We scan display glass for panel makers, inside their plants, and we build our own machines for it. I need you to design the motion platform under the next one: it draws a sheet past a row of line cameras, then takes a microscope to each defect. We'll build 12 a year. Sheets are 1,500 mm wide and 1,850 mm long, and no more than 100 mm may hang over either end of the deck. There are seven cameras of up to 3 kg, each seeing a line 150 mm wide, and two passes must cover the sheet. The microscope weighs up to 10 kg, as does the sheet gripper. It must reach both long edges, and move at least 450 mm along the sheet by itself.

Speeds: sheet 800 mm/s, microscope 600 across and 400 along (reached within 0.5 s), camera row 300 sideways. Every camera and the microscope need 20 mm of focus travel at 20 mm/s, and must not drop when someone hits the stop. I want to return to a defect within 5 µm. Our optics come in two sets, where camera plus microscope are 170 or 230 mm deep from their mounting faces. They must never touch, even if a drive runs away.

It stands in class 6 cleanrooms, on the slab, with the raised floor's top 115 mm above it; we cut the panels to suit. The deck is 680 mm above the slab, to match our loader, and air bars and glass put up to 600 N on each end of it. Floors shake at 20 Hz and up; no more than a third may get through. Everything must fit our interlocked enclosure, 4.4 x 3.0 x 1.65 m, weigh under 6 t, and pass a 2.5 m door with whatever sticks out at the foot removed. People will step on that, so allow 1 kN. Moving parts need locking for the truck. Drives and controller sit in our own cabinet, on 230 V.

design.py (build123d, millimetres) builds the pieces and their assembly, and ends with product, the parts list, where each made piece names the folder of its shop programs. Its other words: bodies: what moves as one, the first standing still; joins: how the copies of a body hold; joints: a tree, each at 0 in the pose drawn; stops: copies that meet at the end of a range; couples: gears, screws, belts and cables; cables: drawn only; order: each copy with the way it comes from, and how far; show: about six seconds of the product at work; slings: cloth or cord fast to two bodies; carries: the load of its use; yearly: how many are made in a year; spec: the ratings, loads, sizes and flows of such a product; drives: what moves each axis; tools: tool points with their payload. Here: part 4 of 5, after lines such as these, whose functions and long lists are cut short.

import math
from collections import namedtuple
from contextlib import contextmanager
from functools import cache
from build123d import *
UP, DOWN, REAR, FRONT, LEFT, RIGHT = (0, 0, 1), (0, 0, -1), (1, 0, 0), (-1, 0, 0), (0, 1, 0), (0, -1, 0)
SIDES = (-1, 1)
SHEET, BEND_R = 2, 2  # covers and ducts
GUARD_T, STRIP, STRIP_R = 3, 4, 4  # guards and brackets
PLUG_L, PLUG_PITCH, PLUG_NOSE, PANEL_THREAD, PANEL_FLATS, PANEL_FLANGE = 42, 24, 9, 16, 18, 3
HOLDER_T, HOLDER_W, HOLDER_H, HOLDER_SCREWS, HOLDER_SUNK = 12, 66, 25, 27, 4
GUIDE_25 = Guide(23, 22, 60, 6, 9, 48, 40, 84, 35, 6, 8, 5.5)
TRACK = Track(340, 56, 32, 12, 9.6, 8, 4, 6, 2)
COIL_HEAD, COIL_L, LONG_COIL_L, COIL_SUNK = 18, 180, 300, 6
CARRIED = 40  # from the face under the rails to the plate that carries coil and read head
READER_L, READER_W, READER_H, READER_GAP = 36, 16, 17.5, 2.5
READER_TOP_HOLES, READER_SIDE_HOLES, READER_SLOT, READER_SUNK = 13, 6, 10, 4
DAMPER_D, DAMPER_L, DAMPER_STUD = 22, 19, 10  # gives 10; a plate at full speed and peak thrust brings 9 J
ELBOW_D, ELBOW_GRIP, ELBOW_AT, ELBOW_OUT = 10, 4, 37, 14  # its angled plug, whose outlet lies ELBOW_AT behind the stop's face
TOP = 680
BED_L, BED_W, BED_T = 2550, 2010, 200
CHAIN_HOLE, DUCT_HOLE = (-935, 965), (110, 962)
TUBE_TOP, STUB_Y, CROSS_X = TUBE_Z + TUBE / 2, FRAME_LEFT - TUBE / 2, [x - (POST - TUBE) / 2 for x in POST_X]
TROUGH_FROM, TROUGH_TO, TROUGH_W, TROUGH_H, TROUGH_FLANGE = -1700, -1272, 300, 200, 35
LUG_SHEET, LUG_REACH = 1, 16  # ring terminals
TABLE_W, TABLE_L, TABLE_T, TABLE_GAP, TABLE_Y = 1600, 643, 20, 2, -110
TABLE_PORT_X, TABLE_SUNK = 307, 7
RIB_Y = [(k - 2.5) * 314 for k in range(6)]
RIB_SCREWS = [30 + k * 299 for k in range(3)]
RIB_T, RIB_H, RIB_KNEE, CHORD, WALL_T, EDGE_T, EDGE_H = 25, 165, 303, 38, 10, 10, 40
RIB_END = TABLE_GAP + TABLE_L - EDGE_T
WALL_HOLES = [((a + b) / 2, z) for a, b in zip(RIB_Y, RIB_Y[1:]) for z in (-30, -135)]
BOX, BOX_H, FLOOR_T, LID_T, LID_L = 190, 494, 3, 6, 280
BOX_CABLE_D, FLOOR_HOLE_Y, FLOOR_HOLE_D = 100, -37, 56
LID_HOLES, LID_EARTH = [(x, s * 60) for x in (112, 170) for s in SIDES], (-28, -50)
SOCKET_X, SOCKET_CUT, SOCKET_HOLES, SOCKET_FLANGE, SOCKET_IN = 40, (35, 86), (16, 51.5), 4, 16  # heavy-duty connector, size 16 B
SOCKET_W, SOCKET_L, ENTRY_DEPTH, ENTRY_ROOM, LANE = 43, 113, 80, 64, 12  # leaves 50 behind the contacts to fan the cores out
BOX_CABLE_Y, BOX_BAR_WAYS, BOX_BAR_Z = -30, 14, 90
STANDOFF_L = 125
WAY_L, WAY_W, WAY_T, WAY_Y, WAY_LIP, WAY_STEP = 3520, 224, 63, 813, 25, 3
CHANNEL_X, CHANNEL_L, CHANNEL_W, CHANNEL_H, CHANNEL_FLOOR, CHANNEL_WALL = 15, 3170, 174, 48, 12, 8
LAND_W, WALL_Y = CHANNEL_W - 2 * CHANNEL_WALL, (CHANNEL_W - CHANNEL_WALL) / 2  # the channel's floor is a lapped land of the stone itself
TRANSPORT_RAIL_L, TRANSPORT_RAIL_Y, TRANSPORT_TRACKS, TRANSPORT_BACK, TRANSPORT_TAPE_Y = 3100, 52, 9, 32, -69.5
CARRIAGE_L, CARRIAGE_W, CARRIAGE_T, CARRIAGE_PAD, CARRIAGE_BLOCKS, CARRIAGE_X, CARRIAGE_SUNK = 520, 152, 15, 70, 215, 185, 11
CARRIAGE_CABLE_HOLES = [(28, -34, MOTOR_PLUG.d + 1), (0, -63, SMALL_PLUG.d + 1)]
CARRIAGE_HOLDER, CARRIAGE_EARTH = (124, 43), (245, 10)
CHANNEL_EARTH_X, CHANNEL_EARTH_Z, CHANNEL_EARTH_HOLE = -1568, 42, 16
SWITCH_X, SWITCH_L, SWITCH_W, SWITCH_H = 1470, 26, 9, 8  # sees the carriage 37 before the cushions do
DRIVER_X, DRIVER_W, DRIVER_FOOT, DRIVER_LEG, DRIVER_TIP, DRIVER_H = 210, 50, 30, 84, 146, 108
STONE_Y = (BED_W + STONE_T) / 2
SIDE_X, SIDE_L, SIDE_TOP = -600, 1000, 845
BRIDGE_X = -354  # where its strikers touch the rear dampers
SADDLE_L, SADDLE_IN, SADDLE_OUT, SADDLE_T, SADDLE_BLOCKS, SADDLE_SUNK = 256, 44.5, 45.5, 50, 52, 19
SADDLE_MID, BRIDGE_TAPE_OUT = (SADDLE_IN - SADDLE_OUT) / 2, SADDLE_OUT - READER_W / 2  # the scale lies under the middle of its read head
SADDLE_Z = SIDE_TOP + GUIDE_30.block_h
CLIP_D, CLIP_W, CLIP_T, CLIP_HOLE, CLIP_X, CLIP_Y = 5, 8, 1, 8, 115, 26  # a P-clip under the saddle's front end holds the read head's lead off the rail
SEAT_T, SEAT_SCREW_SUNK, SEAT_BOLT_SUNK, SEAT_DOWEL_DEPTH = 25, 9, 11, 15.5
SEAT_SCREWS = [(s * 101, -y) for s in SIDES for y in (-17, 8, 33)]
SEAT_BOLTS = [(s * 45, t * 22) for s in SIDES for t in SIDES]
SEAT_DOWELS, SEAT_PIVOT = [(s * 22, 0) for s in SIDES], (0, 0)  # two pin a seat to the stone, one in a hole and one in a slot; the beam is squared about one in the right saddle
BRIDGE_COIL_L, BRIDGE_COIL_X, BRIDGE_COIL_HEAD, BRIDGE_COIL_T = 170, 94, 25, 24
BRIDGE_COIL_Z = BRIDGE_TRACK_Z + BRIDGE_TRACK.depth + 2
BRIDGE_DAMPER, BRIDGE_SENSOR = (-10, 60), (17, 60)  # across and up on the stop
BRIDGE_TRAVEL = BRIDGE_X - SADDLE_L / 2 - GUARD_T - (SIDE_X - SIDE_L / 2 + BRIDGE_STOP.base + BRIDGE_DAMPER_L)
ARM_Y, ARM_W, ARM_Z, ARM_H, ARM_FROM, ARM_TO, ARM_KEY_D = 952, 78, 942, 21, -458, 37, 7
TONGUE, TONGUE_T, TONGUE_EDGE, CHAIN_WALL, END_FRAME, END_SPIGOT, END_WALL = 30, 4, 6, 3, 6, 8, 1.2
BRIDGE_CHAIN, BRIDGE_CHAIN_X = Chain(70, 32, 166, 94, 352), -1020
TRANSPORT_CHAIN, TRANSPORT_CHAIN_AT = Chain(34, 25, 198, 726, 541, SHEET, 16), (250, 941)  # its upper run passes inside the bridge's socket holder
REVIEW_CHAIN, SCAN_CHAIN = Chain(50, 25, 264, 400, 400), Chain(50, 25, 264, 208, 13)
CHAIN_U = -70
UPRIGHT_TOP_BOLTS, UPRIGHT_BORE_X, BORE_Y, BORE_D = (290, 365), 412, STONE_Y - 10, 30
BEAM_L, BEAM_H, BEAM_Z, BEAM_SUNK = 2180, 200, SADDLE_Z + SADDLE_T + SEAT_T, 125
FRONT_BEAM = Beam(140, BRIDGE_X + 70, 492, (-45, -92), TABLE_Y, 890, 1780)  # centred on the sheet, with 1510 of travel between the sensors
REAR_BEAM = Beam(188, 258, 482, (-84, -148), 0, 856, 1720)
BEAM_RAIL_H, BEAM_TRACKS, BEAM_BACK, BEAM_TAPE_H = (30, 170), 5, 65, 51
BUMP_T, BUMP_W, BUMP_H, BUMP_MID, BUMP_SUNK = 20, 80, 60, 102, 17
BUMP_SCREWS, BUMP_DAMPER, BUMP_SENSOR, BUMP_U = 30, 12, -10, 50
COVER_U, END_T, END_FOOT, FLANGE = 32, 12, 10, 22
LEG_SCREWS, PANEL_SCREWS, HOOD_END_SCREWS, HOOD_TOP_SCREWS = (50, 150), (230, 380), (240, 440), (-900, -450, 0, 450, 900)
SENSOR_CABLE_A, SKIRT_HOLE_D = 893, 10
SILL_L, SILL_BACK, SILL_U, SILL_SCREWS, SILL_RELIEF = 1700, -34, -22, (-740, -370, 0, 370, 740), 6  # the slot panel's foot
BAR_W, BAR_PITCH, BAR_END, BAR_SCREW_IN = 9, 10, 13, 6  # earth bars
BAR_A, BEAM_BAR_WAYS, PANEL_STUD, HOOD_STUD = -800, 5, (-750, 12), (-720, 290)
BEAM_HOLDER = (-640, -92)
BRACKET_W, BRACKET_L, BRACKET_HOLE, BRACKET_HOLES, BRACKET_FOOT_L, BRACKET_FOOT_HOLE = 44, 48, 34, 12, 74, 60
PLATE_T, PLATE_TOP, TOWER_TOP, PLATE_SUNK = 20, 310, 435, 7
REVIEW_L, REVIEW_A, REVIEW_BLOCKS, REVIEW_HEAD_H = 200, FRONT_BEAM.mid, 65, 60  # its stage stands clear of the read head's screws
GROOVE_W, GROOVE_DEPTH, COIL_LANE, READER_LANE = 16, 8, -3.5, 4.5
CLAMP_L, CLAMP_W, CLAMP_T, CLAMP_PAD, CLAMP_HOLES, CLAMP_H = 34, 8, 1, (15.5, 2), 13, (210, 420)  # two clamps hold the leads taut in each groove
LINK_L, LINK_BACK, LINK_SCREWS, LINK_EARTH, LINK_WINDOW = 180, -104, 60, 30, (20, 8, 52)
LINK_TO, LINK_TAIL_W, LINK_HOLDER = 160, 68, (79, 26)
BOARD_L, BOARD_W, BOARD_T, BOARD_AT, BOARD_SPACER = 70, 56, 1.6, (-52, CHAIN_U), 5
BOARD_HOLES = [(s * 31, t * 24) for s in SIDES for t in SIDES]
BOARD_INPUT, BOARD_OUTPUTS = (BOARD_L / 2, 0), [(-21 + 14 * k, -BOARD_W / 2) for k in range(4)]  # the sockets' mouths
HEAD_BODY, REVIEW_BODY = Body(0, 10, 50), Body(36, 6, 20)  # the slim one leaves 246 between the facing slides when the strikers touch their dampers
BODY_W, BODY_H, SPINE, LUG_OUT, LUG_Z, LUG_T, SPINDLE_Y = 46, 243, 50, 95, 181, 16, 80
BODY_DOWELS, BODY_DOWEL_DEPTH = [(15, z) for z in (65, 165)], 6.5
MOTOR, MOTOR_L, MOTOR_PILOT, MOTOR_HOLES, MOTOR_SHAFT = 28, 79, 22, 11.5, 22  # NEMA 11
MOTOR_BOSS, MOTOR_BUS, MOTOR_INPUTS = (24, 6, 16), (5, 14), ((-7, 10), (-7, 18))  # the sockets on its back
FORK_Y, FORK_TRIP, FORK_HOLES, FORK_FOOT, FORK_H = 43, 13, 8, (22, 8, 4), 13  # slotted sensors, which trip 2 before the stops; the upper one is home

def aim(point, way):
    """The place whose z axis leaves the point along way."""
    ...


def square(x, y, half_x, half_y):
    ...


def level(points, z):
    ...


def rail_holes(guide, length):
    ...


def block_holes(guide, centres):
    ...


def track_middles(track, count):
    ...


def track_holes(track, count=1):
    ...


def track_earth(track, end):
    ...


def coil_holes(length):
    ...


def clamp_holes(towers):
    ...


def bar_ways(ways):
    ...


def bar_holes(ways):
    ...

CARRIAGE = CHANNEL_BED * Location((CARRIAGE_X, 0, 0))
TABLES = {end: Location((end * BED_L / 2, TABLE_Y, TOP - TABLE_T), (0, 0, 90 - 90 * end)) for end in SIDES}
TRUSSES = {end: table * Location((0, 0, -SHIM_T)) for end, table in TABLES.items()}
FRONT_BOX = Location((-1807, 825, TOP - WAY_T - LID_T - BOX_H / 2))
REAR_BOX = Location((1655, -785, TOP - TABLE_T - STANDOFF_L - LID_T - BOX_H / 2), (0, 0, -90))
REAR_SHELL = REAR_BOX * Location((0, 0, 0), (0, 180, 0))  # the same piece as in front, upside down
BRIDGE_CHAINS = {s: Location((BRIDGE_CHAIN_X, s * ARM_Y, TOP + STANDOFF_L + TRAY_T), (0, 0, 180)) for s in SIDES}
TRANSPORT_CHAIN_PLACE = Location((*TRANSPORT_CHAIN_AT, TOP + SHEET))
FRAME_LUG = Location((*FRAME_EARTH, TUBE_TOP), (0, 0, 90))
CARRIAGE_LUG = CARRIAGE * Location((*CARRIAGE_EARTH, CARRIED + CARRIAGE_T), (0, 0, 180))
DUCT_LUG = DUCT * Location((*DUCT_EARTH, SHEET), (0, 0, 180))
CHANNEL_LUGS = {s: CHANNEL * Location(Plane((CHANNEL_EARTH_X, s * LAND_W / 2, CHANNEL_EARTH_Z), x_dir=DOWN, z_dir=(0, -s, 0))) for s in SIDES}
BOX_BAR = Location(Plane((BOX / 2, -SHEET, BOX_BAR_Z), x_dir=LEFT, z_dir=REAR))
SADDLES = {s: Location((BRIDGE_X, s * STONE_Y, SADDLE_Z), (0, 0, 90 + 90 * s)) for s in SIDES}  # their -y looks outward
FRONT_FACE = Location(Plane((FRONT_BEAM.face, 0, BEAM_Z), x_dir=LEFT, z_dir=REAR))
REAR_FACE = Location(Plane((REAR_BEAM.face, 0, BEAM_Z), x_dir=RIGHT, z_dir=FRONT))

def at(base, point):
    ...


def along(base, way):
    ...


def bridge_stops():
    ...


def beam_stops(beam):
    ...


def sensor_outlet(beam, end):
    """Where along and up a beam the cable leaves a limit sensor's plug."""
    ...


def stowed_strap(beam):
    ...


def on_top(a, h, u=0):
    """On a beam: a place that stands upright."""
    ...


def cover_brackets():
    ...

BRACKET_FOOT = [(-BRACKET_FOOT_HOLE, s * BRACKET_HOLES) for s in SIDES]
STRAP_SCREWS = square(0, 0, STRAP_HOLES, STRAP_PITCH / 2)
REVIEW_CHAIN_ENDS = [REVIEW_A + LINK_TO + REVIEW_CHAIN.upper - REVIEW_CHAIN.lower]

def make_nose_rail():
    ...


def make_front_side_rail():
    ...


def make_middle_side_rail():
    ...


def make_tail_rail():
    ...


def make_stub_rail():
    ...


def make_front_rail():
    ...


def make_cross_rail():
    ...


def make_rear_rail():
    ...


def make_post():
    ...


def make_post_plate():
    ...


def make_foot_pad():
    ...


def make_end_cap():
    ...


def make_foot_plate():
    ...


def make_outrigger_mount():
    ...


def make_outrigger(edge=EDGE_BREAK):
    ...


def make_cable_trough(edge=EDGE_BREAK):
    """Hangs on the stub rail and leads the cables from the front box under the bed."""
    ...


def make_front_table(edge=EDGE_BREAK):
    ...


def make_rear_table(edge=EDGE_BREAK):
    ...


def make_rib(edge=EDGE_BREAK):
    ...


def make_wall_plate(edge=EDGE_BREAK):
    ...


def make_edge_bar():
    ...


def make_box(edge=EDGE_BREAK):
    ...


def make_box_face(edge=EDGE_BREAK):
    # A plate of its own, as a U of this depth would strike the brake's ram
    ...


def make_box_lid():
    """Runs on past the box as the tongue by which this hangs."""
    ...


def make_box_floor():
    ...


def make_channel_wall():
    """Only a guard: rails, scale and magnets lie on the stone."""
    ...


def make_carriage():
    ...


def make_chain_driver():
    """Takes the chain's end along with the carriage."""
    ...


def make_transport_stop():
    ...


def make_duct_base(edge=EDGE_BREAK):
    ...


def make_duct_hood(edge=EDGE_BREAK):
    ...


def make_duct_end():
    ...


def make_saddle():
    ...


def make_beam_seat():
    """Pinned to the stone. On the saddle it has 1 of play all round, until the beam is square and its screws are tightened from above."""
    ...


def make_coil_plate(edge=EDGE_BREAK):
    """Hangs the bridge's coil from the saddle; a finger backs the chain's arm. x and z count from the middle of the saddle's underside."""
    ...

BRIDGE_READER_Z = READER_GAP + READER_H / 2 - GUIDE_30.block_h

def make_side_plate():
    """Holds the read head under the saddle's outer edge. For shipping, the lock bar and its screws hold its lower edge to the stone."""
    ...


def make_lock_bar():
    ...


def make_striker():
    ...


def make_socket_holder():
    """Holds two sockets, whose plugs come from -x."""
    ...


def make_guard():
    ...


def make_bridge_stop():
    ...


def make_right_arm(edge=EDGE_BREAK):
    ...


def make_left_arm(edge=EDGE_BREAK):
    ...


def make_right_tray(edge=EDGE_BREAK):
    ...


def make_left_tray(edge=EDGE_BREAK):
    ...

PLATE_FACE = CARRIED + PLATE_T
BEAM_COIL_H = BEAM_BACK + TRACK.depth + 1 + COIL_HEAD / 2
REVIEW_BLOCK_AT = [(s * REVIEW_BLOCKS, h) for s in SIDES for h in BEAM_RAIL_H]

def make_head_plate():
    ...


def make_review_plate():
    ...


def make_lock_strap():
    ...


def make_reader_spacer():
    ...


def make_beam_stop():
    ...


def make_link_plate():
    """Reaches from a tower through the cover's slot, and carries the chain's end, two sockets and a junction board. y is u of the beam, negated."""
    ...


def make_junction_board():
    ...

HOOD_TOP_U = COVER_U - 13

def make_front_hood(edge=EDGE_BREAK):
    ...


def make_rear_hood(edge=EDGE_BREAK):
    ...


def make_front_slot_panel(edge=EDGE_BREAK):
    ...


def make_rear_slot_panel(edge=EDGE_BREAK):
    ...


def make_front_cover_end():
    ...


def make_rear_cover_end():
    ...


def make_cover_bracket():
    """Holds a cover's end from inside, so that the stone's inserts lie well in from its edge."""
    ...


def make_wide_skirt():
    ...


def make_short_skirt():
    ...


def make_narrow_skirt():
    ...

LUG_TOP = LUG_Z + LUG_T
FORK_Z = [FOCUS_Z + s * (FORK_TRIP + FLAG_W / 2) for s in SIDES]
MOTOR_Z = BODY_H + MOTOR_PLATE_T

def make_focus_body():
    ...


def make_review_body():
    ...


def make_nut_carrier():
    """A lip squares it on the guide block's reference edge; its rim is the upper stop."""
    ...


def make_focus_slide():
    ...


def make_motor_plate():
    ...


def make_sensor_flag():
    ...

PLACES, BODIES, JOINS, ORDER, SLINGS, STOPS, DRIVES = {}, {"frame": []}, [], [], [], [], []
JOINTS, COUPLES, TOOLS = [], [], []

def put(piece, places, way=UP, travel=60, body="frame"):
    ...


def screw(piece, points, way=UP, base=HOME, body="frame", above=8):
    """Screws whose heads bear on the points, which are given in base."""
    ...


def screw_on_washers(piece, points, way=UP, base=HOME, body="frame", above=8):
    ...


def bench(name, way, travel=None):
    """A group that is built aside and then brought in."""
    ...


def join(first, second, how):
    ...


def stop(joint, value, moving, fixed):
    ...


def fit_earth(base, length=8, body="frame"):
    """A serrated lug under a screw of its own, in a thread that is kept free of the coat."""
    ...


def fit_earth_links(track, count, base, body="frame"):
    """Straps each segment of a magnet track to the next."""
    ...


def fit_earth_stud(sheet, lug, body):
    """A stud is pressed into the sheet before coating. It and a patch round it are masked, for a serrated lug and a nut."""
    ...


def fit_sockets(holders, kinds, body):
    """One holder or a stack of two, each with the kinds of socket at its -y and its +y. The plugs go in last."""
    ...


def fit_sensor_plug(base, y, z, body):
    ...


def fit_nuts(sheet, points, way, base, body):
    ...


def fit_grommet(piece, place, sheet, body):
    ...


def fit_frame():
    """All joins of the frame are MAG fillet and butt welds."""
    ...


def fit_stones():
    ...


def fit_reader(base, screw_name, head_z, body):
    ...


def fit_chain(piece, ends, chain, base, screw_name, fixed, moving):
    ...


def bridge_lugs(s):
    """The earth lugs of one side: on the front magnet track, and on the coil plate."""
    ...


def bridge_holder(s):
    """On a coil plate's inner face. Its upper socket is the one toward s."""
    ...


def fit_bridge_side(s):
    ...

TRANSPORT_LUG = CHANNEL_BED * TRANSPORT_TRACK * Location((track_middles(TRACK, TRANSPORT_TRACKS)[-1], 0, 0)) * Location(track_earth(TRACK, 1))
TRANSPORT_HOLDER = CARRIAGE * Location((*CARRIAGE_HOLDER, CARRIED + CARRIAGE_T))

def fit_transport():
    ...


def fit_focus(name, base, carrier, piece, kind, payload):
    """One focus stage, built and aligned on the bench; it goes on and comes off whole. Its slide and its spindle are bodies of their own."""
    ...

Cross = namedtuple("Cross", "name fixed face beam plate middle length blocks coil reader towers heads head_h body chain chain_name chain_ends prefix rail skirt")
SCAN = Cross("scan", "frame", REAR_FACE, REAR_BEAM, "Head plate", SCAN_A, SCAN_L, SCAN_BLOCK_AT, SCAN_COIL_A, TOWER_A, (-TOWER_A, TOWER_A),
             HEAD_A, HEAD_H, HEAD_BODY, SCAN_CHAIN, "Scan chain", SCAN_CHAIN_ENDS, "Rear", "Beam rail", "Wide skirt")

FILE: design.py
REVIEW = Cross("review", "bridge", FRONT_FACE, FRONT_BEAM, "Review plate", REVIEW_A, REVIEW_L, REVIEW_BLOCK_AT, 0, 0, (0,),
               [0], REVIEW_HEAD_H, REVIEW_BODY, REVIEW_CHAIN, "Review chain", REVIEW_CHAIN_ENDS, "Front", "Review rail", "Short skirt")
COVER_ENDS = [end * (BEAM_L - END_T) / 2 for end in SIDES]
TRACK_LUG = Location((track_middles(TRACK, BEAM_TRACKS)[0], BEAM_BACK, 0)) * Location(track_earth(TRACK, -1), (0, 0, 90))
LINK_LUG = Location((LINK_EARTH, -CARRIED - PLATE_T / 2, STRIP), (0, 0, 90))
PANEL_LUG = on_top(PANEL_STUD[0], BEAM_H + SHEET, PANEL_STUD[1]) * Location((0, 0, 0), (0, 0, 180))
BEAM_HOLDERS = [on_top(BEAM_HOLDER[0], BEAM_H + k * HOLDER_H, BEAM_HOLDER[1]) * Location((0, 0, 0), (0, 0, 180)) for k in range(2)]
TOWER_HOLDER = on_top(0, TOWER_TOP) * Location((*LINK_HOLDER, STRIP))


def hood_lug(beam):
    return Location((*HOOD_STUD, SHEET - beam.w), (0, 0, 180))


def stages(axis):
    return [axis.face * Location(Plane((axis.middle + a, axis.head_h, PLATE_FACE - axis.body.back), x_dir=FRONT, z_dir=LEFT)) for a in axis.heads]


def fit_cross_axis(axis):
    face, name, fixed, beam = axis.face, axis.name, axis.fixed, axis.beam
    out, back, plate_at, mid = along(face, UP), along(face, DOWN), face * Location((axis.middle, 0, 0)), face * Location((beam.mid, 0, 0))
    put(axis.rail, [mid * Location((0, h, 0)) for h in BEAM_RAIL_H], out, 60, fixed)
    screw("Screw M6x25", [(a, h, GUIDE_25.h - GUIDE_25.sunk) for h in BEAM_RAIL_H for a in rail_holes(GUIDE_25, beam.rail_l)], UP, mid, fixed)
    join(put("Beam scale", [mid * Location((0, BEAM_TAPE_H, 0))], out, 60, fixed), [axis.prefix + " beam-1"], "glue")
    tracks = [put("Magnets", [mid * Location((a, BEAM_BACK, 0))], out, 60, fixed)[0] for a in track_middles(TRACK, BEAM_TRACKS)]
    screw("Screw M4x35", [(a, BEAM_BACK + TRACK.back / 2, TRACK.thick - TRACK.sunk) for a in track_holes(TRACK, BEAM_TRACKS)], UP, mid, fixed)
    fit_earth(mid * TRACK_LUG, body=fixed)
    fit_earth_links(TRACK, BEAM_TRACKS, mid * Location((0, BEAM_BACK, 0)), fixed)
    put("Lock strap", [face * stowed_strap(beam)], DOWN, 20, fixed)
    screw("Screw M6x16", level(STRAP_SCREWS, STRIP), UP, face * stowed_strap(beam), fixed)

    with bench(name + " plate", along(face, REAR), BEAM_L / 2 + axis.length / 2 - axis.middle + 20):
        plate = put(axis.plate, [plate_at], body=name)
        put("Beam block", [plate_at * Location((a, h, 0)) for a, h in axis.blocks], back, 50, name)
        screw("Screw M6x20", level(block_holes(GUIDE_25, axis.blocks), PLATE_FACE - PLATE_SUNK), UP, plate_at, name)
        coil = put("Beam coil", [plate_at * Location((axis.coil, BEAM_BACK, 0))], back, 50, name)
        screw("Screw M4x20", [(axis.coil + a, BEAM_COIL_H, PLATE_FACE - COIL_SUNK) for a in coil_holes(COIL_L)], UP, plate_at, name)
        fit_reader(plate_at * Location((axis.reader, BEAM_TAPE_H, 0)), "Screw M3x40", PLATE_FACE - READER_SUNK, name)
        put("Lead clamp", [plate_at * Location((a, h, CARRIED - CLAMP_T)) for a in axis.towers for h in CLAMP_H], back, 20, name)
        screw("Screw M3x8", level(clamp_holes(axis.towers), CARRIED - CLAMP_T), DOWN, plate_at, name)
        put("Dowel 4x12", [plate_at * Location((a - x, axis.head_h + z, PLATE_FACE - 6)) for a in axis.heads for x, z in BODY_DOWELS], out, 20, name)

    limits = [beam.mid + end * (beam.bump - DAMPER_L - axis.length / 2) - axis.middle for end in SIDES]
    for end, limit, place in zip(SIDES, limits, beam_stops(beam)):
        base = face * place
        with bench(f"{name} stop {end:+}", out, 70):
            put("Beam stop", [base], body=fixed)
            stop(name, limit, *plate, *put("Damper", [base * aim((0, BUMP_DAMPER, BUMP_U), FRONT)], along(base, FRONT), 20, fixed))
            put("Limit sensor", [base * aim((0, BUMP_SENSOR, BUMP_U), FRONT)], along(base, FRONT), 30, fixed)
        screw("Screw M6x55", [(BUMP_T / 2, s * BUMP_SCREWS, BUMP_H - BUMP_SUNK) for s in SIDES], UP, base, fixed)

    put(axis.prefix + " cover end", [face * Location((a, 0, 0)) for a in COVER_ENDS], UP, 220, fixed)
    for place in cover_brackets():
        put("Cover bracket", [face * place], UP, 300, fixed)
        screw("Screw M5x16", level(BRACKET_FOOT, STRIP), UP, face * place, fixed)
        screw("Screw M4x12", [(-STRIP, s * BRACKET_HOLES, BRACKET_HOLE) for s in SIDES], FRONT, face * place, fixed)
    fit_grommet("Skirt grommet", face * Location((*sensor_outlet(beam, -1), COVER_U)), put(axis.skirt, [face], along(face, FRONT), 250, fixed), fixed)
    put("Narrow skirt", [face], out, 20, fixed)
    screw("Button screw M4x10", [(a, h, COVER_U) for a in COVER_ENDS for h in LEG_SCREWS], UP, face, fixed)
    for place in beam_stops(beam):
        fit_sensor_plug(face * place, BUMP_SENSOR, BUMP_U, fixed)
    with bench(name + " slot panel", UP, 300):
        panel = put(axis.prefix + " slot panel", [face], body=fixed)
        fit_nuts(panel, [(a, beam.cover - 2 * SHEET, HOOD_TOP_U) for a in HOOD_TOP_SCREWS], RIGHT, face, fixed)
        fit_earth_stud(panel, face * PANEL_LUG, fixed)
    screw("Screw M4x12", [(a, BEAM_H + SHEET, SILL_U) for a in SILL_SCREWS], LEFT, face, fixed)
    put("Earth bar", [face * on_top(BAR_A, BEAM_H + SHEET, SILL_U)], UP, 30, fixed)
    screw("Screw M4x20", [(BAR_A + a, BEAM_H + SHEET + BAR_W, SILL_U) for a in bar_holes(BEAM_BAR_WAYS)], LEFT, face, fixed)
    screw("Button screw M4x10", [(a, h, COVER_U) for a in COVER_ENDS for h in PANEL_SCREWS], UP, face, fixed)
    fit_sockets([face * holder for holder in BEAM_HOLDERS], [("Bus", "Motor"), ("Bus" if axis is SCAN else None, "Encoder")], fixed)
    for a, chain_end in zip(axis.towers, axis.chain_ends):
        link = plate_at * on_top(a, TOWER_TOP)
        put("Link plate", [link], out, 180, name)
        screw("Screw M5x12", [(s * LINK_SCREWS, -CARRIED - PLATE_T / 2, STRIP) for s in SIDES], UP, link, name)
        if a == axis.towers[0]:
            fit_earth(link * LINK_LUG, 12, name)
        board = link * Location((BOARD_AT[0], -BOARD_AT[1], STRIP + BOARD_SPACER))
        put("Board spacer", [board * Location((x, y, -BOARD_SPACER)) for x, y in BOARD_HOLES], UP, 60, name)
        put("Junction board", [board], UP, 60, name)
        screw("Screw M3x10", level(BOARD_HOLES, BOARD_T), UP, board, name, 60)
        fit_sockets([plate_at * Location((a, 0, 0)) * TOWER_HOLDER], [("Encoder" if a == axis.reader else None, "Motor" if a == axis.towers[0] else None)], name)
        fit_chain(axis.chain_name, ["Beam chain end"], axis.chain, face * on_top(chain_end, BEAM_H, CHAIN_U), "Screw M4x12", fixed, name)

    JOINTS.append({"name": name, "type": "slide", "on": fixed, "moves": name, "at": at(plate_at, (0, BUMP_MID, CARRIED)), "axis": along(face, REAR), "range": limits})
    DRIVES.append({"joint": name, "by": [tracks[2], *coil], "rated": 105, "peak": 525, "speed": 300 if axis is SCAN else 600})
    for k, stage in enumerate(stages(axis)):
        if axis is SCAN:
            fit_focus(f"head {k + 1}", stage, name, "Focus body", axis.body, 3)
        else:
            fit_focus("review focus", stage, name, "Review body", axis.body, 10)


def fit_hood(axis):
    with bench(axis.name + " hood", UP, 300):
        fit_earth_stud(put(axis.prefix + " hood", [axis.face], body=axis.fixed), axis.face * hood_lug(axis.beam), axis.fixed)
    screw("Button screw M4x10", [(a, h, -axis.beam.w) for a in COVER_ENDS for h in HOOD_END_SCREWS], DOWN, axis.face, axis.fixed)
    screw("Button screw M4x8", [(a, axis.beam.cover, HOOD_TOP_U) for a in HOOD_TOP_SCREWS], LEFT, axis.face, axis.fixed)


def fit_front_bridge():
    motors = [fit_bridge_side(s) for s in SIDES]
    seats = [SADDLES[s] * Location((0, 0, SADDLE_T)) for s in SIDES]
    with bench("front beam", UP, 60):  # it comes down on one dowel, and is turned about that until it is square
        put("Front beam", [FRONT_FACE], body="bridge")
        put("Dowel 10x30", [base * Location((x, y, SEAT_T - 15)) for base in seats for x, y in SEAT_DOWELS], DOWN, 30, "bridge")
        put("Beam seat", seats, DOWN, 40, "bridge")
        for base in seats:
            screw("Screw M10x35", level(SEAT_BOLTS, SEAT_BOLT_SUNK), DOWN, base, "bridge")
    for base in seats:
        screw_on_washers("Screw M8x30", level(SEAT_SCREWS, SEAT_T - SEAT_SCREW_SUNK), UP, base, "bridge")
    JOINTS.append({"name": "bridge", "type": "slide", "on": "frame", "moves": "bridge", "at": (BRIDGE_X, 0, SADDLE_Z), "axis": REAR, "range": [-BRIDGE_TRAVEL, 0]})
    DRIVES.extend({"joint": "bridge", "by": motor, "rated": 195, "peak": 975, "speed": 400} for motor in motors)  # one on each side, cross-coupled
    fit_cross_axis(REVIEW)
    fit_hood(REVIEW)


def fit_rear_bridge():
    with bench("rear beam", UP, 550):
        put("Rear beam", [REAR_FACE])
        fit_cross_axis(SCAN)
    screw_on_washers("Screw M12x100", [(x, s * STONE_Y, BEAM_Z + BEAM_H - BEAM_SUNK) for s in SIDES for x in UPRIGHT_TOP_BOLTS], above=REAR_BEAM.cover - 160)
    fit_hood(SCAN)


def fit_tables():
    for end, name in ((-1, "Front table"), (1, "Rear table")):
        base, out = TRUSSES[end], (end, 0, 0)
        with bench(name + " truss", out, 60):
            wall = put("Wall plate", [base])
            ribs = put("Rib", [base * Location((0, y, 0)) for y in RIB_Y], out, 60)
            edge = put("Edge bar", [base * Location((RIB_END, 0, 0))], out, 30)
            join(ribs * 2, wall * len(ribs) + edge * len(ribs), "weld")
        screw("Screw M10x30", [(WALL_T, y, z) for y, z in WALL_HOLES], REAR, base)
        put("Table shim", [base * Location((x, y, 0)) for x in RIB_SCREWS for y in RIB_Y], UP, 20)
        put(name, [TABLES[end]], UP, 40)
        screw("Screw M6x25", [(x, y, TABLE_T - TABLE_SUNK) for x in RIB_SCREWS for y in RIB_Y], UP, TABLES[end])


def box_lug(shell, top):
    return shell * Location(Plane((*LID_EARTH, top * BOX_H / 2), x_dir=LEFT, z_dir=(0, 0, -top)))


def fit_boxes():
    put("Standoff", [aim(at(REAR_BOX, (-x, y, BOX_H / 2 + LID_T + STANDOFF_L)), DOWN) for x, y in LID_HOLES], DOWN, 30)
    for name, upright, shell, top in (("Front box", FRONT_BOX, FRONT_BOX, 1), ("Rear box", REAR_BOX, REAR_SHELL, -1)):
        with bench(name, (-top, 0, 0), 250):
            box, foot = put("Box", [shell]), upright * Location((0, 0, -BOX_H / 2))
            floor = put("Box floor", [foot], DOWN, 30)
            face = put(name + " face", [shell], along(shell, FRONT), 30)
            lid = put("Box lid", [shell * Location((0, 0, top * (BOX_H + LID_T) / 2 - LID_T / 2))], UP, 30)
            join(floor + face + lid, box * 3, "weld")
            fit_earth(box_lug(shell, top), 6)
            join(put("Blanking plug", [foot * Location((0, FLOOR_HOLE_Y, 0))], DOWN, 20), floor, "press")
            fit_grommet("Box grommet", shell * aim((BOX / 2, BOX_CABLE_Y, 0), REAR), box, "frame")
            bar = shell * BOX_BAR
            fit_nuts(box, [(x, 0, -SHEET) for x in bar_holes(BOX_BAR_WAYS)], DOWN, bar, "frame")
            put("Box earth bar", [bar], along(bar, UP), 20)
            screw("Screw M4x16", [(x, 0, BAR_W) for x in bar_holes(BOX_BAR_WAYS)], UP, bar)
            for piece, s in (("Power socket", -1), ("Signal socket", 1)):
                socket = shell * Location(Plane((s * SOCKET_X, BOX / 2, 0), x_dir=REAR, z_dir=LEFT))
                put(piece, [socket], along(shell, LEFT), 30)
                put("Cable entry", [socket * Location((0, 0, -SHEET))], along(shell, RIGHT), BOX)
                screw("Screw M4x12", level(square(0, 0, *SOCKET_HOLES), SOCKET_FLANGE), UP, socket)
        screw("Screw M5x16", [at(shell, (x, y, top * BOX_H / 2)) for x, y in LID_HOLES], DOWN)


# Screws on moving parts are set with medium threadlocker. Hoods go on last, once the cables are laid.
fit_frame()
fit_stones()
fit_transport()
fit_front_bridge()
fit_rear_bridge()
fit_tables()
fit_boxes()

# ---------------------------------------------------------------- cables
# Drives, controller, breakers, 24 V supply and safety relay stand in a cabinet, and reach the platform through the sockets of the two boxes.
#   These have pins, so that the live side is the cabinet's plug. The platform has no guards: it runs only in its user's interlocked enclosure.
# Supplies: 230 V AC 16 A mains, for five servo drives of 3 A (15 A peak); 24 V 10 A for focus motors and sensors; 5 V 0.5 A from each drive for its read head.
# Front box: motor cables (4 x 0.5 mm2 and a thermistor pair; 2.5 A, and 12.5 A for a second) from the drives to the transport, both bridge and the review coils;
#   their four read heads, to the same drives; seven limit sensors, to those drives' limit inputs; a bus cable (24 V 1 A, CAN) to the review head's junction board.
# Rear box: motor, read head and two limit sensors of the scan axis; the transport's rear limit sensor; two bus cables (24 V 4 A and 3 A, CAN) to the head plate's boards.
# Each power socket has 32 pins, of which the front one uses 28: every motor's earth core has a pin of its own. Its earth contact takes one wire, to the box's bar.
# Earth, in 4 mm2 with one wire to a terminal: each box's bar feeds the box and one beam's bar; the front one also frame, transport track, both channel walls,
#   carriage, duct, and each side's track and coil plate. A beam's bar feeds track, slot panel, hood and moving plate. Links strap the segments of each track together.
# Plugs: each coil's and read head's own lead plugs in on the part that carries it, and each limit sensor at its tail.
#   What goes through a beam's chains also plugs in on that beam, so that the beam is wired on the bench and a worn length is changed by itself.
# Each junction board has a 5 A fuse and four outlets, of which the review board uses one and the second scan board three.
#   The focus motors' own drivers read their encoders and their two fork sensors, home on the upper one, and release their brakes.
# The cabinet's stop button brakes all five drives, then takes their thrust (safe torque off) and opens the 24 V of the buses, so that the focus brakes close.
Wire = namedtuple("Wire", "d finish")
POWER, BUS, SIGNAL = Wire(8, "black rubber"), Wire(6, "black rubber"), Wire(5, "black rubber")
DROP, SENSE, FORK, EARTH = Wire(4, "black rubber"), Wire(3, "black rubber"), Wire(2, "black rubber"), Wire(4, "#2e5a24 rubber")
CABLES = []


def cable(wire, *legs):
    """A cable along straight lines, bent at three diameters or at a point's own radius. Each leg is a body and its points."""
    path = [(body, Vector(p[:3]), p[3] if len(p) > 3 else 3 * wire.d) for body, points in legs for p in points]
    ways = [(b[1] - a[1]).normalized() for a, b in zip(path, path[1:])]
    through = [(*path[0][:2], ways[0])]
    for (body, corner, r), before, after in zip(path[1:], ways, ways[1:]):
        half = math.radians(before.get_angle(after)) / 2
        if half < 0.01:
            through.append((body, corner, after))
            continue
        r = max(r, 1 / math.tan(half))
        through += [(body, corner - before * r * math.tan(half), before),
                    (body, corner + (after - before).normalized() * r * (1 / math.cos(half) - 1), (before + after).normalized()),
                    (body, corner + after * r * math.tan(half), after)]
    through.append((*path[-1][:2], ways[-1]))
    apart = [b for a, b in zip([None] + through, through) if a is None or (b[1] - a[1]).length > 0.5]
    CABLES.append({"d": wire.d, "finish": wire.finish, "through": [[body, [round(v, 1) for v in p], [round(v, 3) for v in way]] for body, p, way in apart]})


def placed(base, points):
    return [(*at(base, p[:3]), *p[3:]) for p in points]


def into_lug(base):
    return placed(base, [(LUG_REACH + 12, 0, 2), (LUG_REACH, 0, 2)])


def socket_ends(holder, side):
    """Where one cable ends in a socket's back, and where the next leaves its plug."""
    return placed(holder, [(x, side * PLUG_PITCH / 2, HOLDER_H / 2) for x in (HOLDER_T / 2, -HOLDER_T / 2 - PANEL_FLANGE - PLUG_L)])


def from_bar(shell, way, rise):
    """From a terminal of a box's earth bar, along the box's wall."""
    return placed(shell * BOX_BAR, [(bar_ways(BOX_BAR_WAYS)[way], y, BAR_W / 2) for y in (0, rise)])


def from_box(shell, column, tier):
    """Away from the box's side. Columns 0 to 2 start at the power socket, 3 to 5 at the signal socket, and -2 and -1 at the earth bar."""
    y, z = BOX_CABLE_Y + (column - 2.5) * LANE, (tier - 2) * LANE
    if column < 0:
        start = from_bar(shell, 2 * tier + column + 6, -22)
        _, way, high = at(shell.inverse(), start[-1])
        return start + placed(shell, [(BOX / 2 + 30, way, high), (BOX / 2 + 90, y, high - tier * 4)])
    x = (SOCKET_X if column > 2 else -SOCKET_X) + (column % 3 - 1) * LANE
    return placed(shell, [(x, BOX / 2 - SOCKET_IN, z), (x, y, z), (BOX / 2 + 40, y, z)])


def front_loom(column, tier, x):
    """Along the trough and over the first cross rail, as far as x."""
    y, z = 745 + column * LANE, TUBE_TOP + 4 + tier * LANE
    return from_box(FRONT_BOX, column, tier) + [(TROUGH_TO - 150, y, z), (x, y, z)]


def rise_to(loom, x, y):
    """From the end of a lane across to a hole."""
    lane, _, z = loom[-1]
    return loom + [(lane, y, z), (lane, y, z + 40), (x, y, TOP - BED_T - 30)]


def to_chain_hole(s, column, tier, dx, dy):
    """From the front box to the bed's underside, below a bridge chain."""
    lane, z = CHAIN_HOLE[0] - s * (column - 2.5) * LANE, TUBE_TOP + 4 + tier * LANE
    across, aside = CROSS_X[0] + column * LANE, (column - 66) * LANE
    loom = front_loom(column, tier, lane) if s > 0 else front_loom(column, tier, across) + [(across, aside, z), (lane, aside, z)]
    return rise_to(loom, CHAIN_HOLE[0] + dx, s * (CHAIN_HOLE[1] + dy))


def to_duct_hole(column, x, y):
    return rise_to(front_loom(column, 3, DUCT_HOLE[0] - (column - 1.5) * LANE), x, y)


def through_chain(chain, base, lane):
    """The loop, and the point where the cable leaves the moving end."""
    low, high = chain.t / 2, chain.height - chain.t / 2
    r = (high - low) / 2
    return placed(base, [(chain.lower + r, lane, low, r), (chain.lower + r, lane, high, r)]), placed(base, [(chain.lower - chain.upper - TONGUE, lane, high)])


def onto_bridge(s, column, tier, dx, dy, lane):
    """Through a bridge chain and down into the arm; lane counts outward from the chain's middle."""
    x, y = CHAIN_HOLE[0] + dx, s * (ARM_Y + lane)
    loop, end = through_chain(BRIDGE_CHAIN, BRIDGE_CHAINS[s], -s * lane)
    rise = [(x, s * (CHAIN_HOLE[1] + dy), TOP + 20), (x, y, TOP + 100), (x, y, loop[0][2])]
    return ("frame", to_chain_hole(s, column, tier, dx, dy) + rise + loop), ("bridge", end + [(end[0][0] + 45, y, ARM_Z + SHEET + 4)])


def onto_front_beam(s, column, tier, dx, dy, lane, bore_x, h):
    """Up the beam's bore, to a height h over its top."""
    fixed, (_, arm) = onto_bridge(s, column, tier, dx, dy, lane)
    x, (_, y, z) = BRIDGE_X + bore_x, arm[-1]
    return fixed, ("bridge", arm + [(x, y, z), (x, y, BEAM_Z + BEAM_H + h)])


def onto_rear_beam(column, tier, dx, dy, h):
    """From the rear box under the bed and up the left upright, to a height h over the beam's top."""
    start = from_box(REAR_SHELL, column, tier)
    x, z, across = start[-1][0], TUBE_TOP + 4 + (4 - tier) * LANE, CROSS_X[2] + (column - 2.5) * LANE
    near, far, up = (column - 46) * LANE, (column + 60) * LANE, (UPRIGHT_BORE_X + dx, BORE_Y + dy)
    loom = start + [(x, near, z), (across, near, z), (across, far, z), (UPRIGHT_BORE_X + (column - 1) * LANE, far, z)]
    return (("frame", rise_to(loom, *up) + [(*up, BEAM_Z + BEAM_H + h)]),)


LINK_H = BEAM_H + SCAN_CHAIN.height - SCAN_CHAIN.t / 2
GROOVE_U = CARRIED + GROOVE_DEPTH / 2
PLUG_H = TOWER_TOP + STRIP + BOARD_SPACER + BOARD_T + 2.5
BAR_H = BEAM_H + SHEET + BAR_W / 2
(COIL_SOCKET, COIL_PLUG), (READER_SOCKET, READER_PLUG) = socket_ends(TOWER_HOLDER, 1), socket_ends(TOWER_HOLDER, -1)
COIL_LEAD = [COIL_PLUG, (COIL_LANE, *COIL_PLUG[1:]), (COIL_LANE, LINK_H, GROOVE_U), (COIL_LANE, BEAM_H - 5, GROOVE_U), (COIL_LANE, BEAM_H - 45, 31), (COIL_LANE, BEAM_COIL_H + COIL_HEAD / 2, 31)]
READER_LEAD = [READER_PLUG, (READER_LANE, *READER_PLUG[1:]), (READER_LANE, LINK_H, GROOVE_U), (READER_LANE, 120, GROOVE_U), (0, 90, GROOVE_U), (0, BEAM_TAPE_H + 3, GROOVE_U), (0, BEAM_TAPE_H + 3, READER_GAP + READER_H)]
TO_COIL = [(LINK_TO - TONGUE - 10, LINK_H, CHAIN_U + 9), (COIL_SOCKET[0] + 10, *COIL_SOCKET[1:]), COIL_SOCKET]
TO_READER = [(READER_SOCKET[0] + 28, LINK_H, CHAIN_U + 18), (READER_SOCKET[0] + 16, *READER_SOCKET[1:]), READER_SOCKET]
TO_BOARD = [(BOARD_AT[0] + BOARD_INPUT[0], PLUG_H + 2, CHAIN_U)]


def tower(axis, k):
    return axis.face * Location((axis.middle + axis.towers[k], 0, 0))


def chain_cable(wire, axis, k, start, lane, behind, ending):
    """From a start on a beam's top, along it and through its chain k; the ending counts from that chain's tower."""
    end, h = axis.chain_ends[k], BEAM_H + axis.chain.t / 2
    loop, leaves = through_chain(axis.chain, axis.face * on_top(end, BEAM_H, CHAIN_U), -lane)
    top = [(BEAM_HOLDER[0] + 200, h, CHAIN_U + lane - behind), (end - 200, h, CHAIN_U + lane - behind), (end - 70, h, CHAIN_U + lane)]
    cable(wire, (axis.fixed, placed(axis.face, start + top) + loop), (axis.name, leaves + placed(tower(axis, k), ending)))


def cross_cable(wire, axis, k, legs, tier, side, lane, behind, ending):
    """One length to a socket on the beam's top, and another from its plug."""
    socket, plug = socket_ends(BEAM_HOLDERS[tier], side)
    start, h, entry = at(axis.face.inverse(), legs[-1][1][-1])
    cable(wire, *legs, (axis.fixed, placed(axis.face, [(max(-850, start + 50), h, entry), (socket[0] - 40, *socket[1:]), socket])))
    chain_cable(wire, axis, k, [plug, (plug[0] + 30, *plug[1:])], lane, behind, ending)


def beam_sensor(axis, end, legs):
    """From the beam's top past the sill's end and down its face, to the plug of the limit sensor at one end."""
    (a, h), over, top = sensor_outlet(axis.beam, end), end * SENSOR_CABLE_A, BEAM_H + 3
    entry = at(axis.face.inverse(), legs[-1][1][-1])[2]
    way = [(over, top, entry), (over, top, 10), (a, top if abs(a) > SENSOR_CABLE_A else top - 45, 10), (a, h, 10), (a, h, BUMP_U - ELBOW_OUT)]
    cable(SENSE, *legs, (axis.fixed, placed(axis.face, way)))


def beam_earth(axis, legs):
    """To the earth bar, and from there to magnet track, slot panel and hood, and through the chain to the moving plate."""
    fixed, face, beam = axis.fixed, axis.face, axis.beam
    to_track, feed, to_panel, to_hood, to_plate = (BAR_A + a for a in bar_ways(BEAM_BAR_WAYS))
    entry, behind = at(face.inverse(), legs[-1][1][-1])[2], SILL_BACK - 12
    cable(EARTH, *legs, (fixed, placed(face, [(feed, BAR_H, entry), (feed, BAR_H, SILL_U)])))
    (a, h, u), over = at(Location((beam.mid, 0, 0)) * TRACK_LUG, (LUG_REACH, 0, 2)), BUMP_MID + BUMP_W / 2 + 8
    turn = beam.mid - beam.bump + 3  # beyond the blocks' travel
    down = turn - 28
    cable(EARTH, (fixed, placed(face, [(to_track, BAR_H, SILL_U), (to_track, BAR_H, 3), (down, BAR_H, 3), (down, over, 3), (turn, over, 3), (turn, over - 30, u), (a, h + 14, u), (a, h, u)])))
    lug = into_lug(PANEL_LUG)
    cable(EARTH, (fixed, placed(face, [(to_panel, BAR_H, SILL_U), (to_panel, BAR_H, lug[0][2]), *lug])))
    lug = into_lug(hood_lug(beam))
    cable(EARTH, (fixed, placed(face, [(to_hood, BAR_H, SILL_U), (to_hood, BAR_H, behind), (to_hood, lug[0][1], behind), (to_hood, *lug[0][1:]), *lug])))
    lane, (a, h, u) = -8, at(on_top(0, TOWER_TOP) * LINK_LUG, (LUG_REACH, 0, 2))
    start = [(to_plate, BAR_H, SILL_U), (to_plate, BAR_H, behind), (BEAM_HOLDER[0] + 60, BEAM_H + 2, behind), (BEAM_HOLDER[0] + 130, BEAM_H + 2, CHAIN_U + lane)]
    chain_cable(EARTH, axis, 0, start, lane, 0, [(a + 40, LINK_H, CHAIN_U + lane), (a - 16, h, CHAIN_U + lane), (a - 16, h, u - 34), (a, h, u - 12), (a, h, u)])

def focus_cables(axis, k, output, head, tier):
    """From a junction board out through the slot, down the tower and along the plate to a motor's back; and from there to the two fork sensors."""
    a, head_a, stage = axis.towers[k] + BOARD_AT[0] + BOARD_OUTPUTS[output][0], axis.heads[head] - MOTOR_BUS[0], stages(axis)[head]
    u, h, back = PLATE_FACE + 3, axis.head_h + MOTOR_Z + 11 + 5 * tier, SPINDLE_Y - MOTOR / 2 - 1
    run = [(a, h, u), (head_a, h, u)] if abs(a - head_a) > 24 else [(a, h + 100, u), (head_a, h + 40, u), (head_a, h, u)]
    way = placed(axis.face * Location((axis.middle, 0, 0)), [(a, PLUG_H, CHAIN_U - BOARD_OUTPUTS[output][1]), (a, PLUG_H, u), *run])
    cable(DROP, (axis.name, way + placed(stage, [(MOTOR_BUS[0], back, MOTOR_Z + MOTOR_BUS[1])])))
    side, tip = -BODY_W / 2 - 2, -BODY_W / 2 - FORK_H
    for n, (z, (x, high)) in enumerate(zip(FORK_Z[::-1], MOTOR_INPUTS)):
        out, y, top = tip - 7 - 3 * n, FORK_Y + 3 + 3 * n, MOTOR_Z + high
        way = [(tip, FORK_Y, z), (out, FORK_Y, z), (out, FORK_Y, LUG_Z - 15), (side, y, LUG_TOP), (side, y, top), (x, y, top), (x, back, top)]
        cable(FORK, (axis.name, placed(stage, way)))


def wire_bridge():
    for s, tier in ((-1, 0), (1, 2)):
        (socket, plug), front = socket_ends(bridge_holder(s), s), BRIDGE_X + BRIDGE_COIL_X - BRIDGE_COIL_L / 2
        fixed, (_, arm) = onto_bridge(s, 0, tier, 0, 12, 24)
        x, head_z = socket[0] + 30, BRIDGE_COIL_Z + BRIDGE_COIL_HEAD / 2
        cable(POWER, fixed, ("bridge", arm + [(x, *arm[-1][1:]), (x, *socket[1:]), socket]))
        cable(POWER, ("bridge", [plug, (front - 25, *plug[1:]), (front - 25, plug[1], head_z), (front, plug[1], head_z)]))

        socket, plug = socket_ends(bridge_holder(s), -s)
        fixed, (_, arm) = onto_bridge(s, 3, tier, -8, 7, 16)
        x, (_, y, z) = socket[0] + 45, plug
        cable(SIGNAL, fixed, ("bridge", arm + [(x, *arm[-1][1:]), (x, *socket[1:]), socket]))
        x, wall, over, out, head_z = BRIDGE_X - CLIP_X, y + s * 8.5, SADDLE_Z - CLIP_T - CLIP_D / 2, s * (STONE_Y + BRIDGE_TAPE_OUT), SADDLE_Z + BRIDGE_READER_Z
        past_coil = [plug, (plug[0] - 15, y, z), (plug[0] - 40, wall, z), (x + 40, wall, z)]
        cable(SIGNAL, ("bridge", past_coil + [(x, wall, over), (x, out, over), (x + 50, out, head_z), (BRIDGE_X - READER_L / 2, out, head_z)]))

        track, plate = (into_lug(lug) for lug in bridge_lugs(s))
        cable(EARTH, ("frame", to_chain_hole(s, -2, tier, track[0][0] - CHAIN_HOLE[0], 5) + track))
        fixed, (_, arm) = onto_bridge(s, -1, tier, -10, -8, -19)
        (_, y, z), (x, wall, low) = arm[-1], plate[0]
        cable(EARTH, fixed, ("bridge", arm + [(x - 30, y, z), (x - 12, y + s * 25, low), (x - 2, wall, low), plate[1]]))

        front, rear = (at(Location((SIDE_X, s * STONE_Y, 0)) * place, (ELBOW_AT, BRIDGE_SENSOR[0], BRIDGE_SENSOR[1] - ELBOW_OUT)) for place in bridge_stops())
        x, y, z, hole = front[0], s * (BED_W / 2 - 7), SIDE_TOP - 5, (CHAIN_HOLE[0] - 8, s * (CHAIN_HOLE[1] + 14))
        cable(SENSE, ("frame", to_chain_hole(s, 5, max(tier, 1), -8, 14) + [(*hole, TOP + 4), (hole[0] - 40, y, TOP + 4), (x, y, TOP + 4), (x, y, z), (*front[:2], z), front]))
        x, y, under = rear[0], s * (BED_W / 2 + 4), TOP - BED_T - 4
        loom = front_loom(4 if s < 0 else 5, 3, x)
        cable(SENSE, ("frame", loom + [(x, loom[-1][1], under), (x, y, under), (x, y, z), (*rear[:2], z), rear]))


def wire_transport():
    def to_carriage(column, dx, dy, lane):
        x, y = DUCT_HOLE[0] + dx, DUCT_HOLE[1] + dy
        loop, end = through_chain(TRANSPORT_CHAIN, TRANSPORT_CHAIN_PLACE, lane)
        mouth = (TRANSPORT_CHAIN_AT[0] - 2 * TONGUE, TRANSPORT_CHAIN_AT[1] + lane, loop[0][2])
        return ("frame", to_duct_hole(column, x, y) + [(x, y, mouth[2]), mouth] + loop), ("transport", end)

    lane, high = TRANSPORT_CHAIN_AT[1] - WAY_Y, SHEET + TRANSPORT_CHAIN.height - TRANSPORT_CHAIN.t / 2 - CHANNEL_FLOOR
    drop, (coil_x, coil_y, _), (head_x, _, _) = DRIVER_X - 34, *CARRIAGE_CABLE_HOLES
    for wire, side, way, x, end in ((POWER, -1, (0, -4, -10, -7), drop, (coil_x, coil_y, CARRIED)),
                                    (SIGNAL, 1, (3, 4, 0, 2), drop - 14, (head_x, TRANSPORT_TAPE_Y + 4, READER_GAP + READER_H))):
        socket, plug = socket_ends(CARRIAGE.inverse() * TRANSPORT_HOLDER, side)
        _, y, z = socket
        cable(wire, *to_carriage(*way), ("transport", placed(CARRIAGE, [(x, lane + way[-1], high), (x, y, high), (x, y, z), socket])))
        cable(wire, ("transport", placed(CARRIAGE, [plug, (end[0], y, z), (*end[:2], z), end])))
    x, deck = drop + 14, CARRIED + CARRIAGE_T + 2
    down = placed(CARRIAGE, [(x, lane + 8, high), (x, lane - 14, high + 9), (x, 60, high + 9), (x, CARRIAGE_EARTH[1], deck)])
    cable(EARTH, *to_carriage(-2, -2, 7, 8), ("transport", down + into_lug(CARRIAGE_LUG)))
    (x, y), lug = (DUCT_HOLE[0] + 8, DUCT_HOLE[1] + 12), into_lug(DUCT_LUG)
    cable(EARTH, ("frame", to_duct_hole(-1, x, y) + [(x, y, lug[0][2]), (x + 60, *lug[0][1:]), *lug]))

    gap, wall, z = (TABLE_Y + TABLE_W / 2 + WAY_Y - WAY_W / 2) / 2, WAY_Y - WALL_Y, TOP + CHANNEL_H + SWITCH_H / 2
    for end in SIDES:
        x = CHANNEL_X + end * (SWITCH_X + SWITCH_L / 2 + 12)
        if end < 0:
            start = from_box(FRONT_BOX, 3, 4)
            start += [(x - 100, gap, start[-1][2])]
        else:
            start = from_box(REAR_SHELL, 5, 0)
            start += [(start[-1][0], gap, start[-1][2])]
        cable(SENSE, ("frame", start + [(x, gap, start[-1][2]), (x, gap, z), (x, wall, z), (x - 17 * end, wall, z)]))

    def up_to_channel(way, dx, dy, z):
        start, x, y = from_bar(FRONT_BOX, way, 60 + 3 * way), CHANNEL_X + CHANNEL_EARTH_X + dx, WAY_Y + dy
        return start + [(x, y, start[-1][2]), (x, y, z)]

    land, lug = TOP + CHANNEL_FLOOR, into_lug(TRANSPORT_LUG)
    cable(EARTH, ("frame", up_to_channel(1, 4.5, 0, lug[0][2]) + lug))
    for s, way in ((-1, 0), (1, 12)):
        x, y, z = at(CHANNEL_LUGS[s], (LUG_REACH, 0, 2))
        cable(EARTH, ("frame", up_to_channel(way, 0, 3 * s, land + 14) + [(x, y, land + 2), (x, y, z)]))
    start, (x, y, z) = from_box(FRONT_BOX, -2, 1), at(FRAME_LUG, (LUG_REACH, 0, 2))
    cable(EARTH, ("frame", start + [(x, y + 60, z + 60), (x, y + 30, z + 6), (x, y + 10, z), (x, y, z)]))


def wire_beams():
    h = SCAN_CHAIN.t / 2
    cross_cable(BUS, REVIEW, 0, onto_front_beam(-1, 2, 0, 8, -7, -7, -8, h), 0, -1, 0, 0, TO_BOARD)
    cross_cable(POWER, REVIEW, 0, onto_front_beam(-1, 1, 0, -2, -2, 1, 1, h), 0, 1, 9, 0, TO_COIL)
    cross_cable(SIGNAL, REVIEW, 0, onto_front_beam(-1, 4, 0, -2, -12, -13, 9, h), 1, 1, 18, 0, TO_READER)
    beam_sensor(REVIEW, -1, onto_front_beam(-1, 5, 0, 8, 3, 7, 12, 3))
    beam_earth(REVIEW, onto_front_beam(-1, -1, 1, 10, 11, 11, -4, BAR_H - BEAM_H))
    beam_sensor(REVIEW, 1, onto_front_beam(1, 4, 2, 8, 3, 7, 6, 3))
    focus_cables(REVIEW, 0, 0, 0, 0)

    cross_cable(POWER, SCAN, 0, onto_rear_beam(0, 2, -9, 0, h), 0, 1, 9, 0, TO_COIL)
    cross_cable(BUS, SCAN, 0, onto_rear_beam(1, 2, -2, -6, h), 0, -1, 0, 0, TO_BOARD)
    cross_cable(SIGNAL, SCAN, 1, onto_rear_beam(3, 2, 3, 2, h), 1, 1, 18, 65, TO_READER)
    cross_cable(BUS, SCAN, 1, onto_rear_beam(2, 2, 9, -3, h), 1, -1, 0, 55, TO_BOARD)
    beam_sensor(SCAN, -1, onto_rear_beam(4, 2, -3, 9, 3))
    beam_sensor(SCAN, 1, onto_rear_beam(5, 2, 7, 9, 3))
    beam_earth(SCAN, onto_rear_beam(-1, 1, 2, 11, BAR_H - BEAM_H))
    for head, (k, output, tier) in enumerate(((0, 0, 0), (0, 1, 0), (0, 2, 0), (0, 3, 1), (1, 0, 0), (1, 2, 0), (1, 3, 1))):
        focus_cables(SCAN, k, output, head, tier)
    for axis, k in ((REVIEW, 0), (SCAN, 1)):
        cable(POWER, (axis.name, placed(tower(axis, 0), COIL_LEAD)))
        cable(SIGNAL, (axis.name, placed(tower(axis, k), READER_LEAD)))


def wire_boxes():
    """From the power socket's earth contact to the bar, and from there to the box's own lug."""
    for shell, top in ((FRONT_BOX, 1), (REAR_SHELL, -1)):
        cable(EARTH, ("frame", from_box(shell, 2, 4)[:2] + from_bar(shell, 3, 2 * LANE - BOX_BAR_Z)[::-1]))
        start, (x, _, z) = from_bar(shell, 2, 3 * LANE - BOX_BAR_Z), at(shell.inverse() * box_lug(shell, top), (0, 0, 2))
        _, y, low = at(shell.inverse(), start[-1])
        cable(EARTH, ("frame", start + placed(shell, [(0, y, low), (0, -10, low), (0, -10, z), (x, -10, z)]) + into_lug(box_lug(shell, top))))


wire_boxes()
wire_bridge()
wire_transport()
wire_beams()

if __name__ == "__main__":
    assembly = Compound(children=[
        *[place * make_post() for place in PLACES["Post"]],  # Post
        *[place * make_cross_rail() for place in PLACES["Cross rail"]],  # Cross rail
        *[place * make_front_side_rail() for place in PLACES["Front side rail"]],  # Front side rail
        *[place * make_middle_side_rail() for place in PLACES["Middle side rail"]],  # Middle side rail
        *[place * make_tail_rail() for place in PLACES["Tail rail"]],  # Tail rail
        *[place * make_nose_rail() for place in PLACES["Nose rail"]],  # Nose rail
        *[place * make_stub_rail() for place in PLACES["Stub rail"]],  # Stub rail
        *[place * make_front_rail() for place in PLACES["Front rail"]],  # Front rail
        *[place * make_rear_rail() for place in PLACES["Rear rail"]],  # Rear rail
        *[place * make_post_plate() for place in PLACES["Post plate"]],  # Post plate
        *[place * make_end_cap() for place in PLACES["End cap"]],  # End cap
        *[place * make_foot_pad() for place in PLACES["Foot pad"]],  # Foot pad
        *[place * make_outrigger_mount() for place in PLACES["Outrigger mount"]],  # Outrigger mount
        *[place * make_foot_plate() for place in PLACES["Foot plate"]],  # Foot plate
        *[place * make_outrigger() for place in PLACES["Outrigger"]],  # Outrigger
        *[place * make_cable_trough() for place in PLACES["Cable trough"]],  # Cable trough
        *[place * make_striker() for place in PLACES["Striker"]],  # Striker
        *[place * make_lock_bar() for place in PLACES["Lock bar"]],  # Lock bar
        *[place * make_lock_strap() for place in PLACES["Lock strap"]],  # Lock strap
        *[place * make_socket_holder() for place in PLACES["Socket holder"]],  # Socket holder
        *[place * make_channel_wall() for place in PLACES["Channel wall"]],  # Channel wall
        *[place * make_carriage() for place in PLACES["Carriage"]],  # Carriage
        *[place * make_reader_spacer() for place in PLACES["Reader spacer"]],  # Reader spacer
        *[place * make_chain_driver() for place in PLACES["Chain driver"]],  # Chain driver
        *[place * make_transport_stop() for place in PLACES["Transport stop"]],  # Transport stop
        *[place * make_duct_base() for place in PLACES["Duct base"]],  # Duct base
        *[place * make_duct_hood() for place in PLACES["Duct hood"]],  # Duct hood
        *[place * make_duct_end() for place in PLACES["Duct end"]],  # Duct end
        *[place * make_bridge_stop() for place in PLACES["Bridge stop"]],  # Bridge stop
        *[place * make_saddle() for place in PLACES["Saddle"]],  # Saddle
        *[place * make_coil_plate() for place in PLACES["Coil plate"]],  # Coil plate
        *[place * make_side_plate() for place in PLACES["Side plate"]],  # Side plate
        *[place * make_guard() for place in PLACES["Saddle guard"]],  # Saddle guard
        *[place * make_right_arm() for place in PLACES["Right arm"]],  # Right arm
        *[place * make_right_tray() for place in PLACES["Right tray"]],  # Right tray
        *[place * make_left_arm() for place in PLACES["Left arm"]],  # Left arm
        *[place * make_left_tray() for place in PLACES["Left tray"]],  # Left tray
        *[place * make_beam_seat() for place in PLACES["Beam seat"]],  # Beam seat
        *[place * make_review_plate() for place in PLACES["Review plate"]],  # Review plate
        *[place * make_beam_stop() for place in PLACES["Beam stop"]],  # Beam stop
        *[place * make_front_cover_end() for place in PLACES["Front cover end"]],  # Front cover end
        *[place * make_cover_bracket() for place in PLACES["Cover bracket"]],  # Cover bracket
        *[place * make_wide_skirt() for place in PLACES["Wide skirt"]],  # Wide skirt
        *[place * make_short_skirt() for place in PLACES["Short skirt"]],  # Short skirt
        *[place * make_narrow_skirt() for place in PLACES["Narrow skirt"]],  # Narrow skirt
        *[place * make_front_slot_panel() for place in PLACES["Front slot panel"]],  # Front slot panel
        *[place * make_link_plate() for place in PLACES["Link plate"]],  # Link plate
        *[place * make_junction_board() for place in PLACES["Junction board"]],  # Junction board
        *[place * make_focus_body() for place in PLACES["Focus body"]],  # Focus body
        *[place * make_review_body() for place in PLACES["Review body"]],  # Review body
        *[place * make_nut_carrier() for place in PLACES["Nut carrier"]],  # Nut carrier
        *[place * make_sensor_flag() for place in PLACES["Sensor flag"]],  # Sensor flag
        *[place * make_motor_plate() for place in PLACES["Motor plate"]],  # Motor plate
        *[place * make_focus_slide() for place in PLACES["Focus slide"]],  # Focus slide
        *[place * make_front_hood() for place in PLACES["Front hood"]],  # Front hood
        *[place * make_head_plate() for place in PLACES["Head plate"]],  # Head plate
        *[place * make_rear_cover_end() for place in PLACES["Rear cover end"]],  # Rear cover end
        *[place * make_rear_slot_panel() for place in PLACES["Rear slot panel"]],  # Rear slot panel
        *[place * make_rear_hood() for place in PLACES["Rear hood"]],  # Rear hood
        *[place * make_wall_plate() for place in PLACES["Wall plate"]],  # Wall plate
        *[place * make_rib() for place in PLACES["Rib"]],  # Rib
        *[place * make_edge_bar() for place in PLACES["Edge bar"]],  # Edge bar
        *[place * make_front_table() for place in PLACES["Front table"]],  # Front table
        *[place * make_rear_table() for place in PLACES["Rear table"]],  # Rear table
        *[place * make_box() for place in PLACES["Box"]],  # Box
        *[place * make_box_floor() for place in PLACES["Box floor"]],  # Box floor
        *[place * make_box_face() for place in PLACES["Front box face"]],  # Front box face
        *[place * make_box_lid() for place in PLACES["Box lid"]],  # Box lid
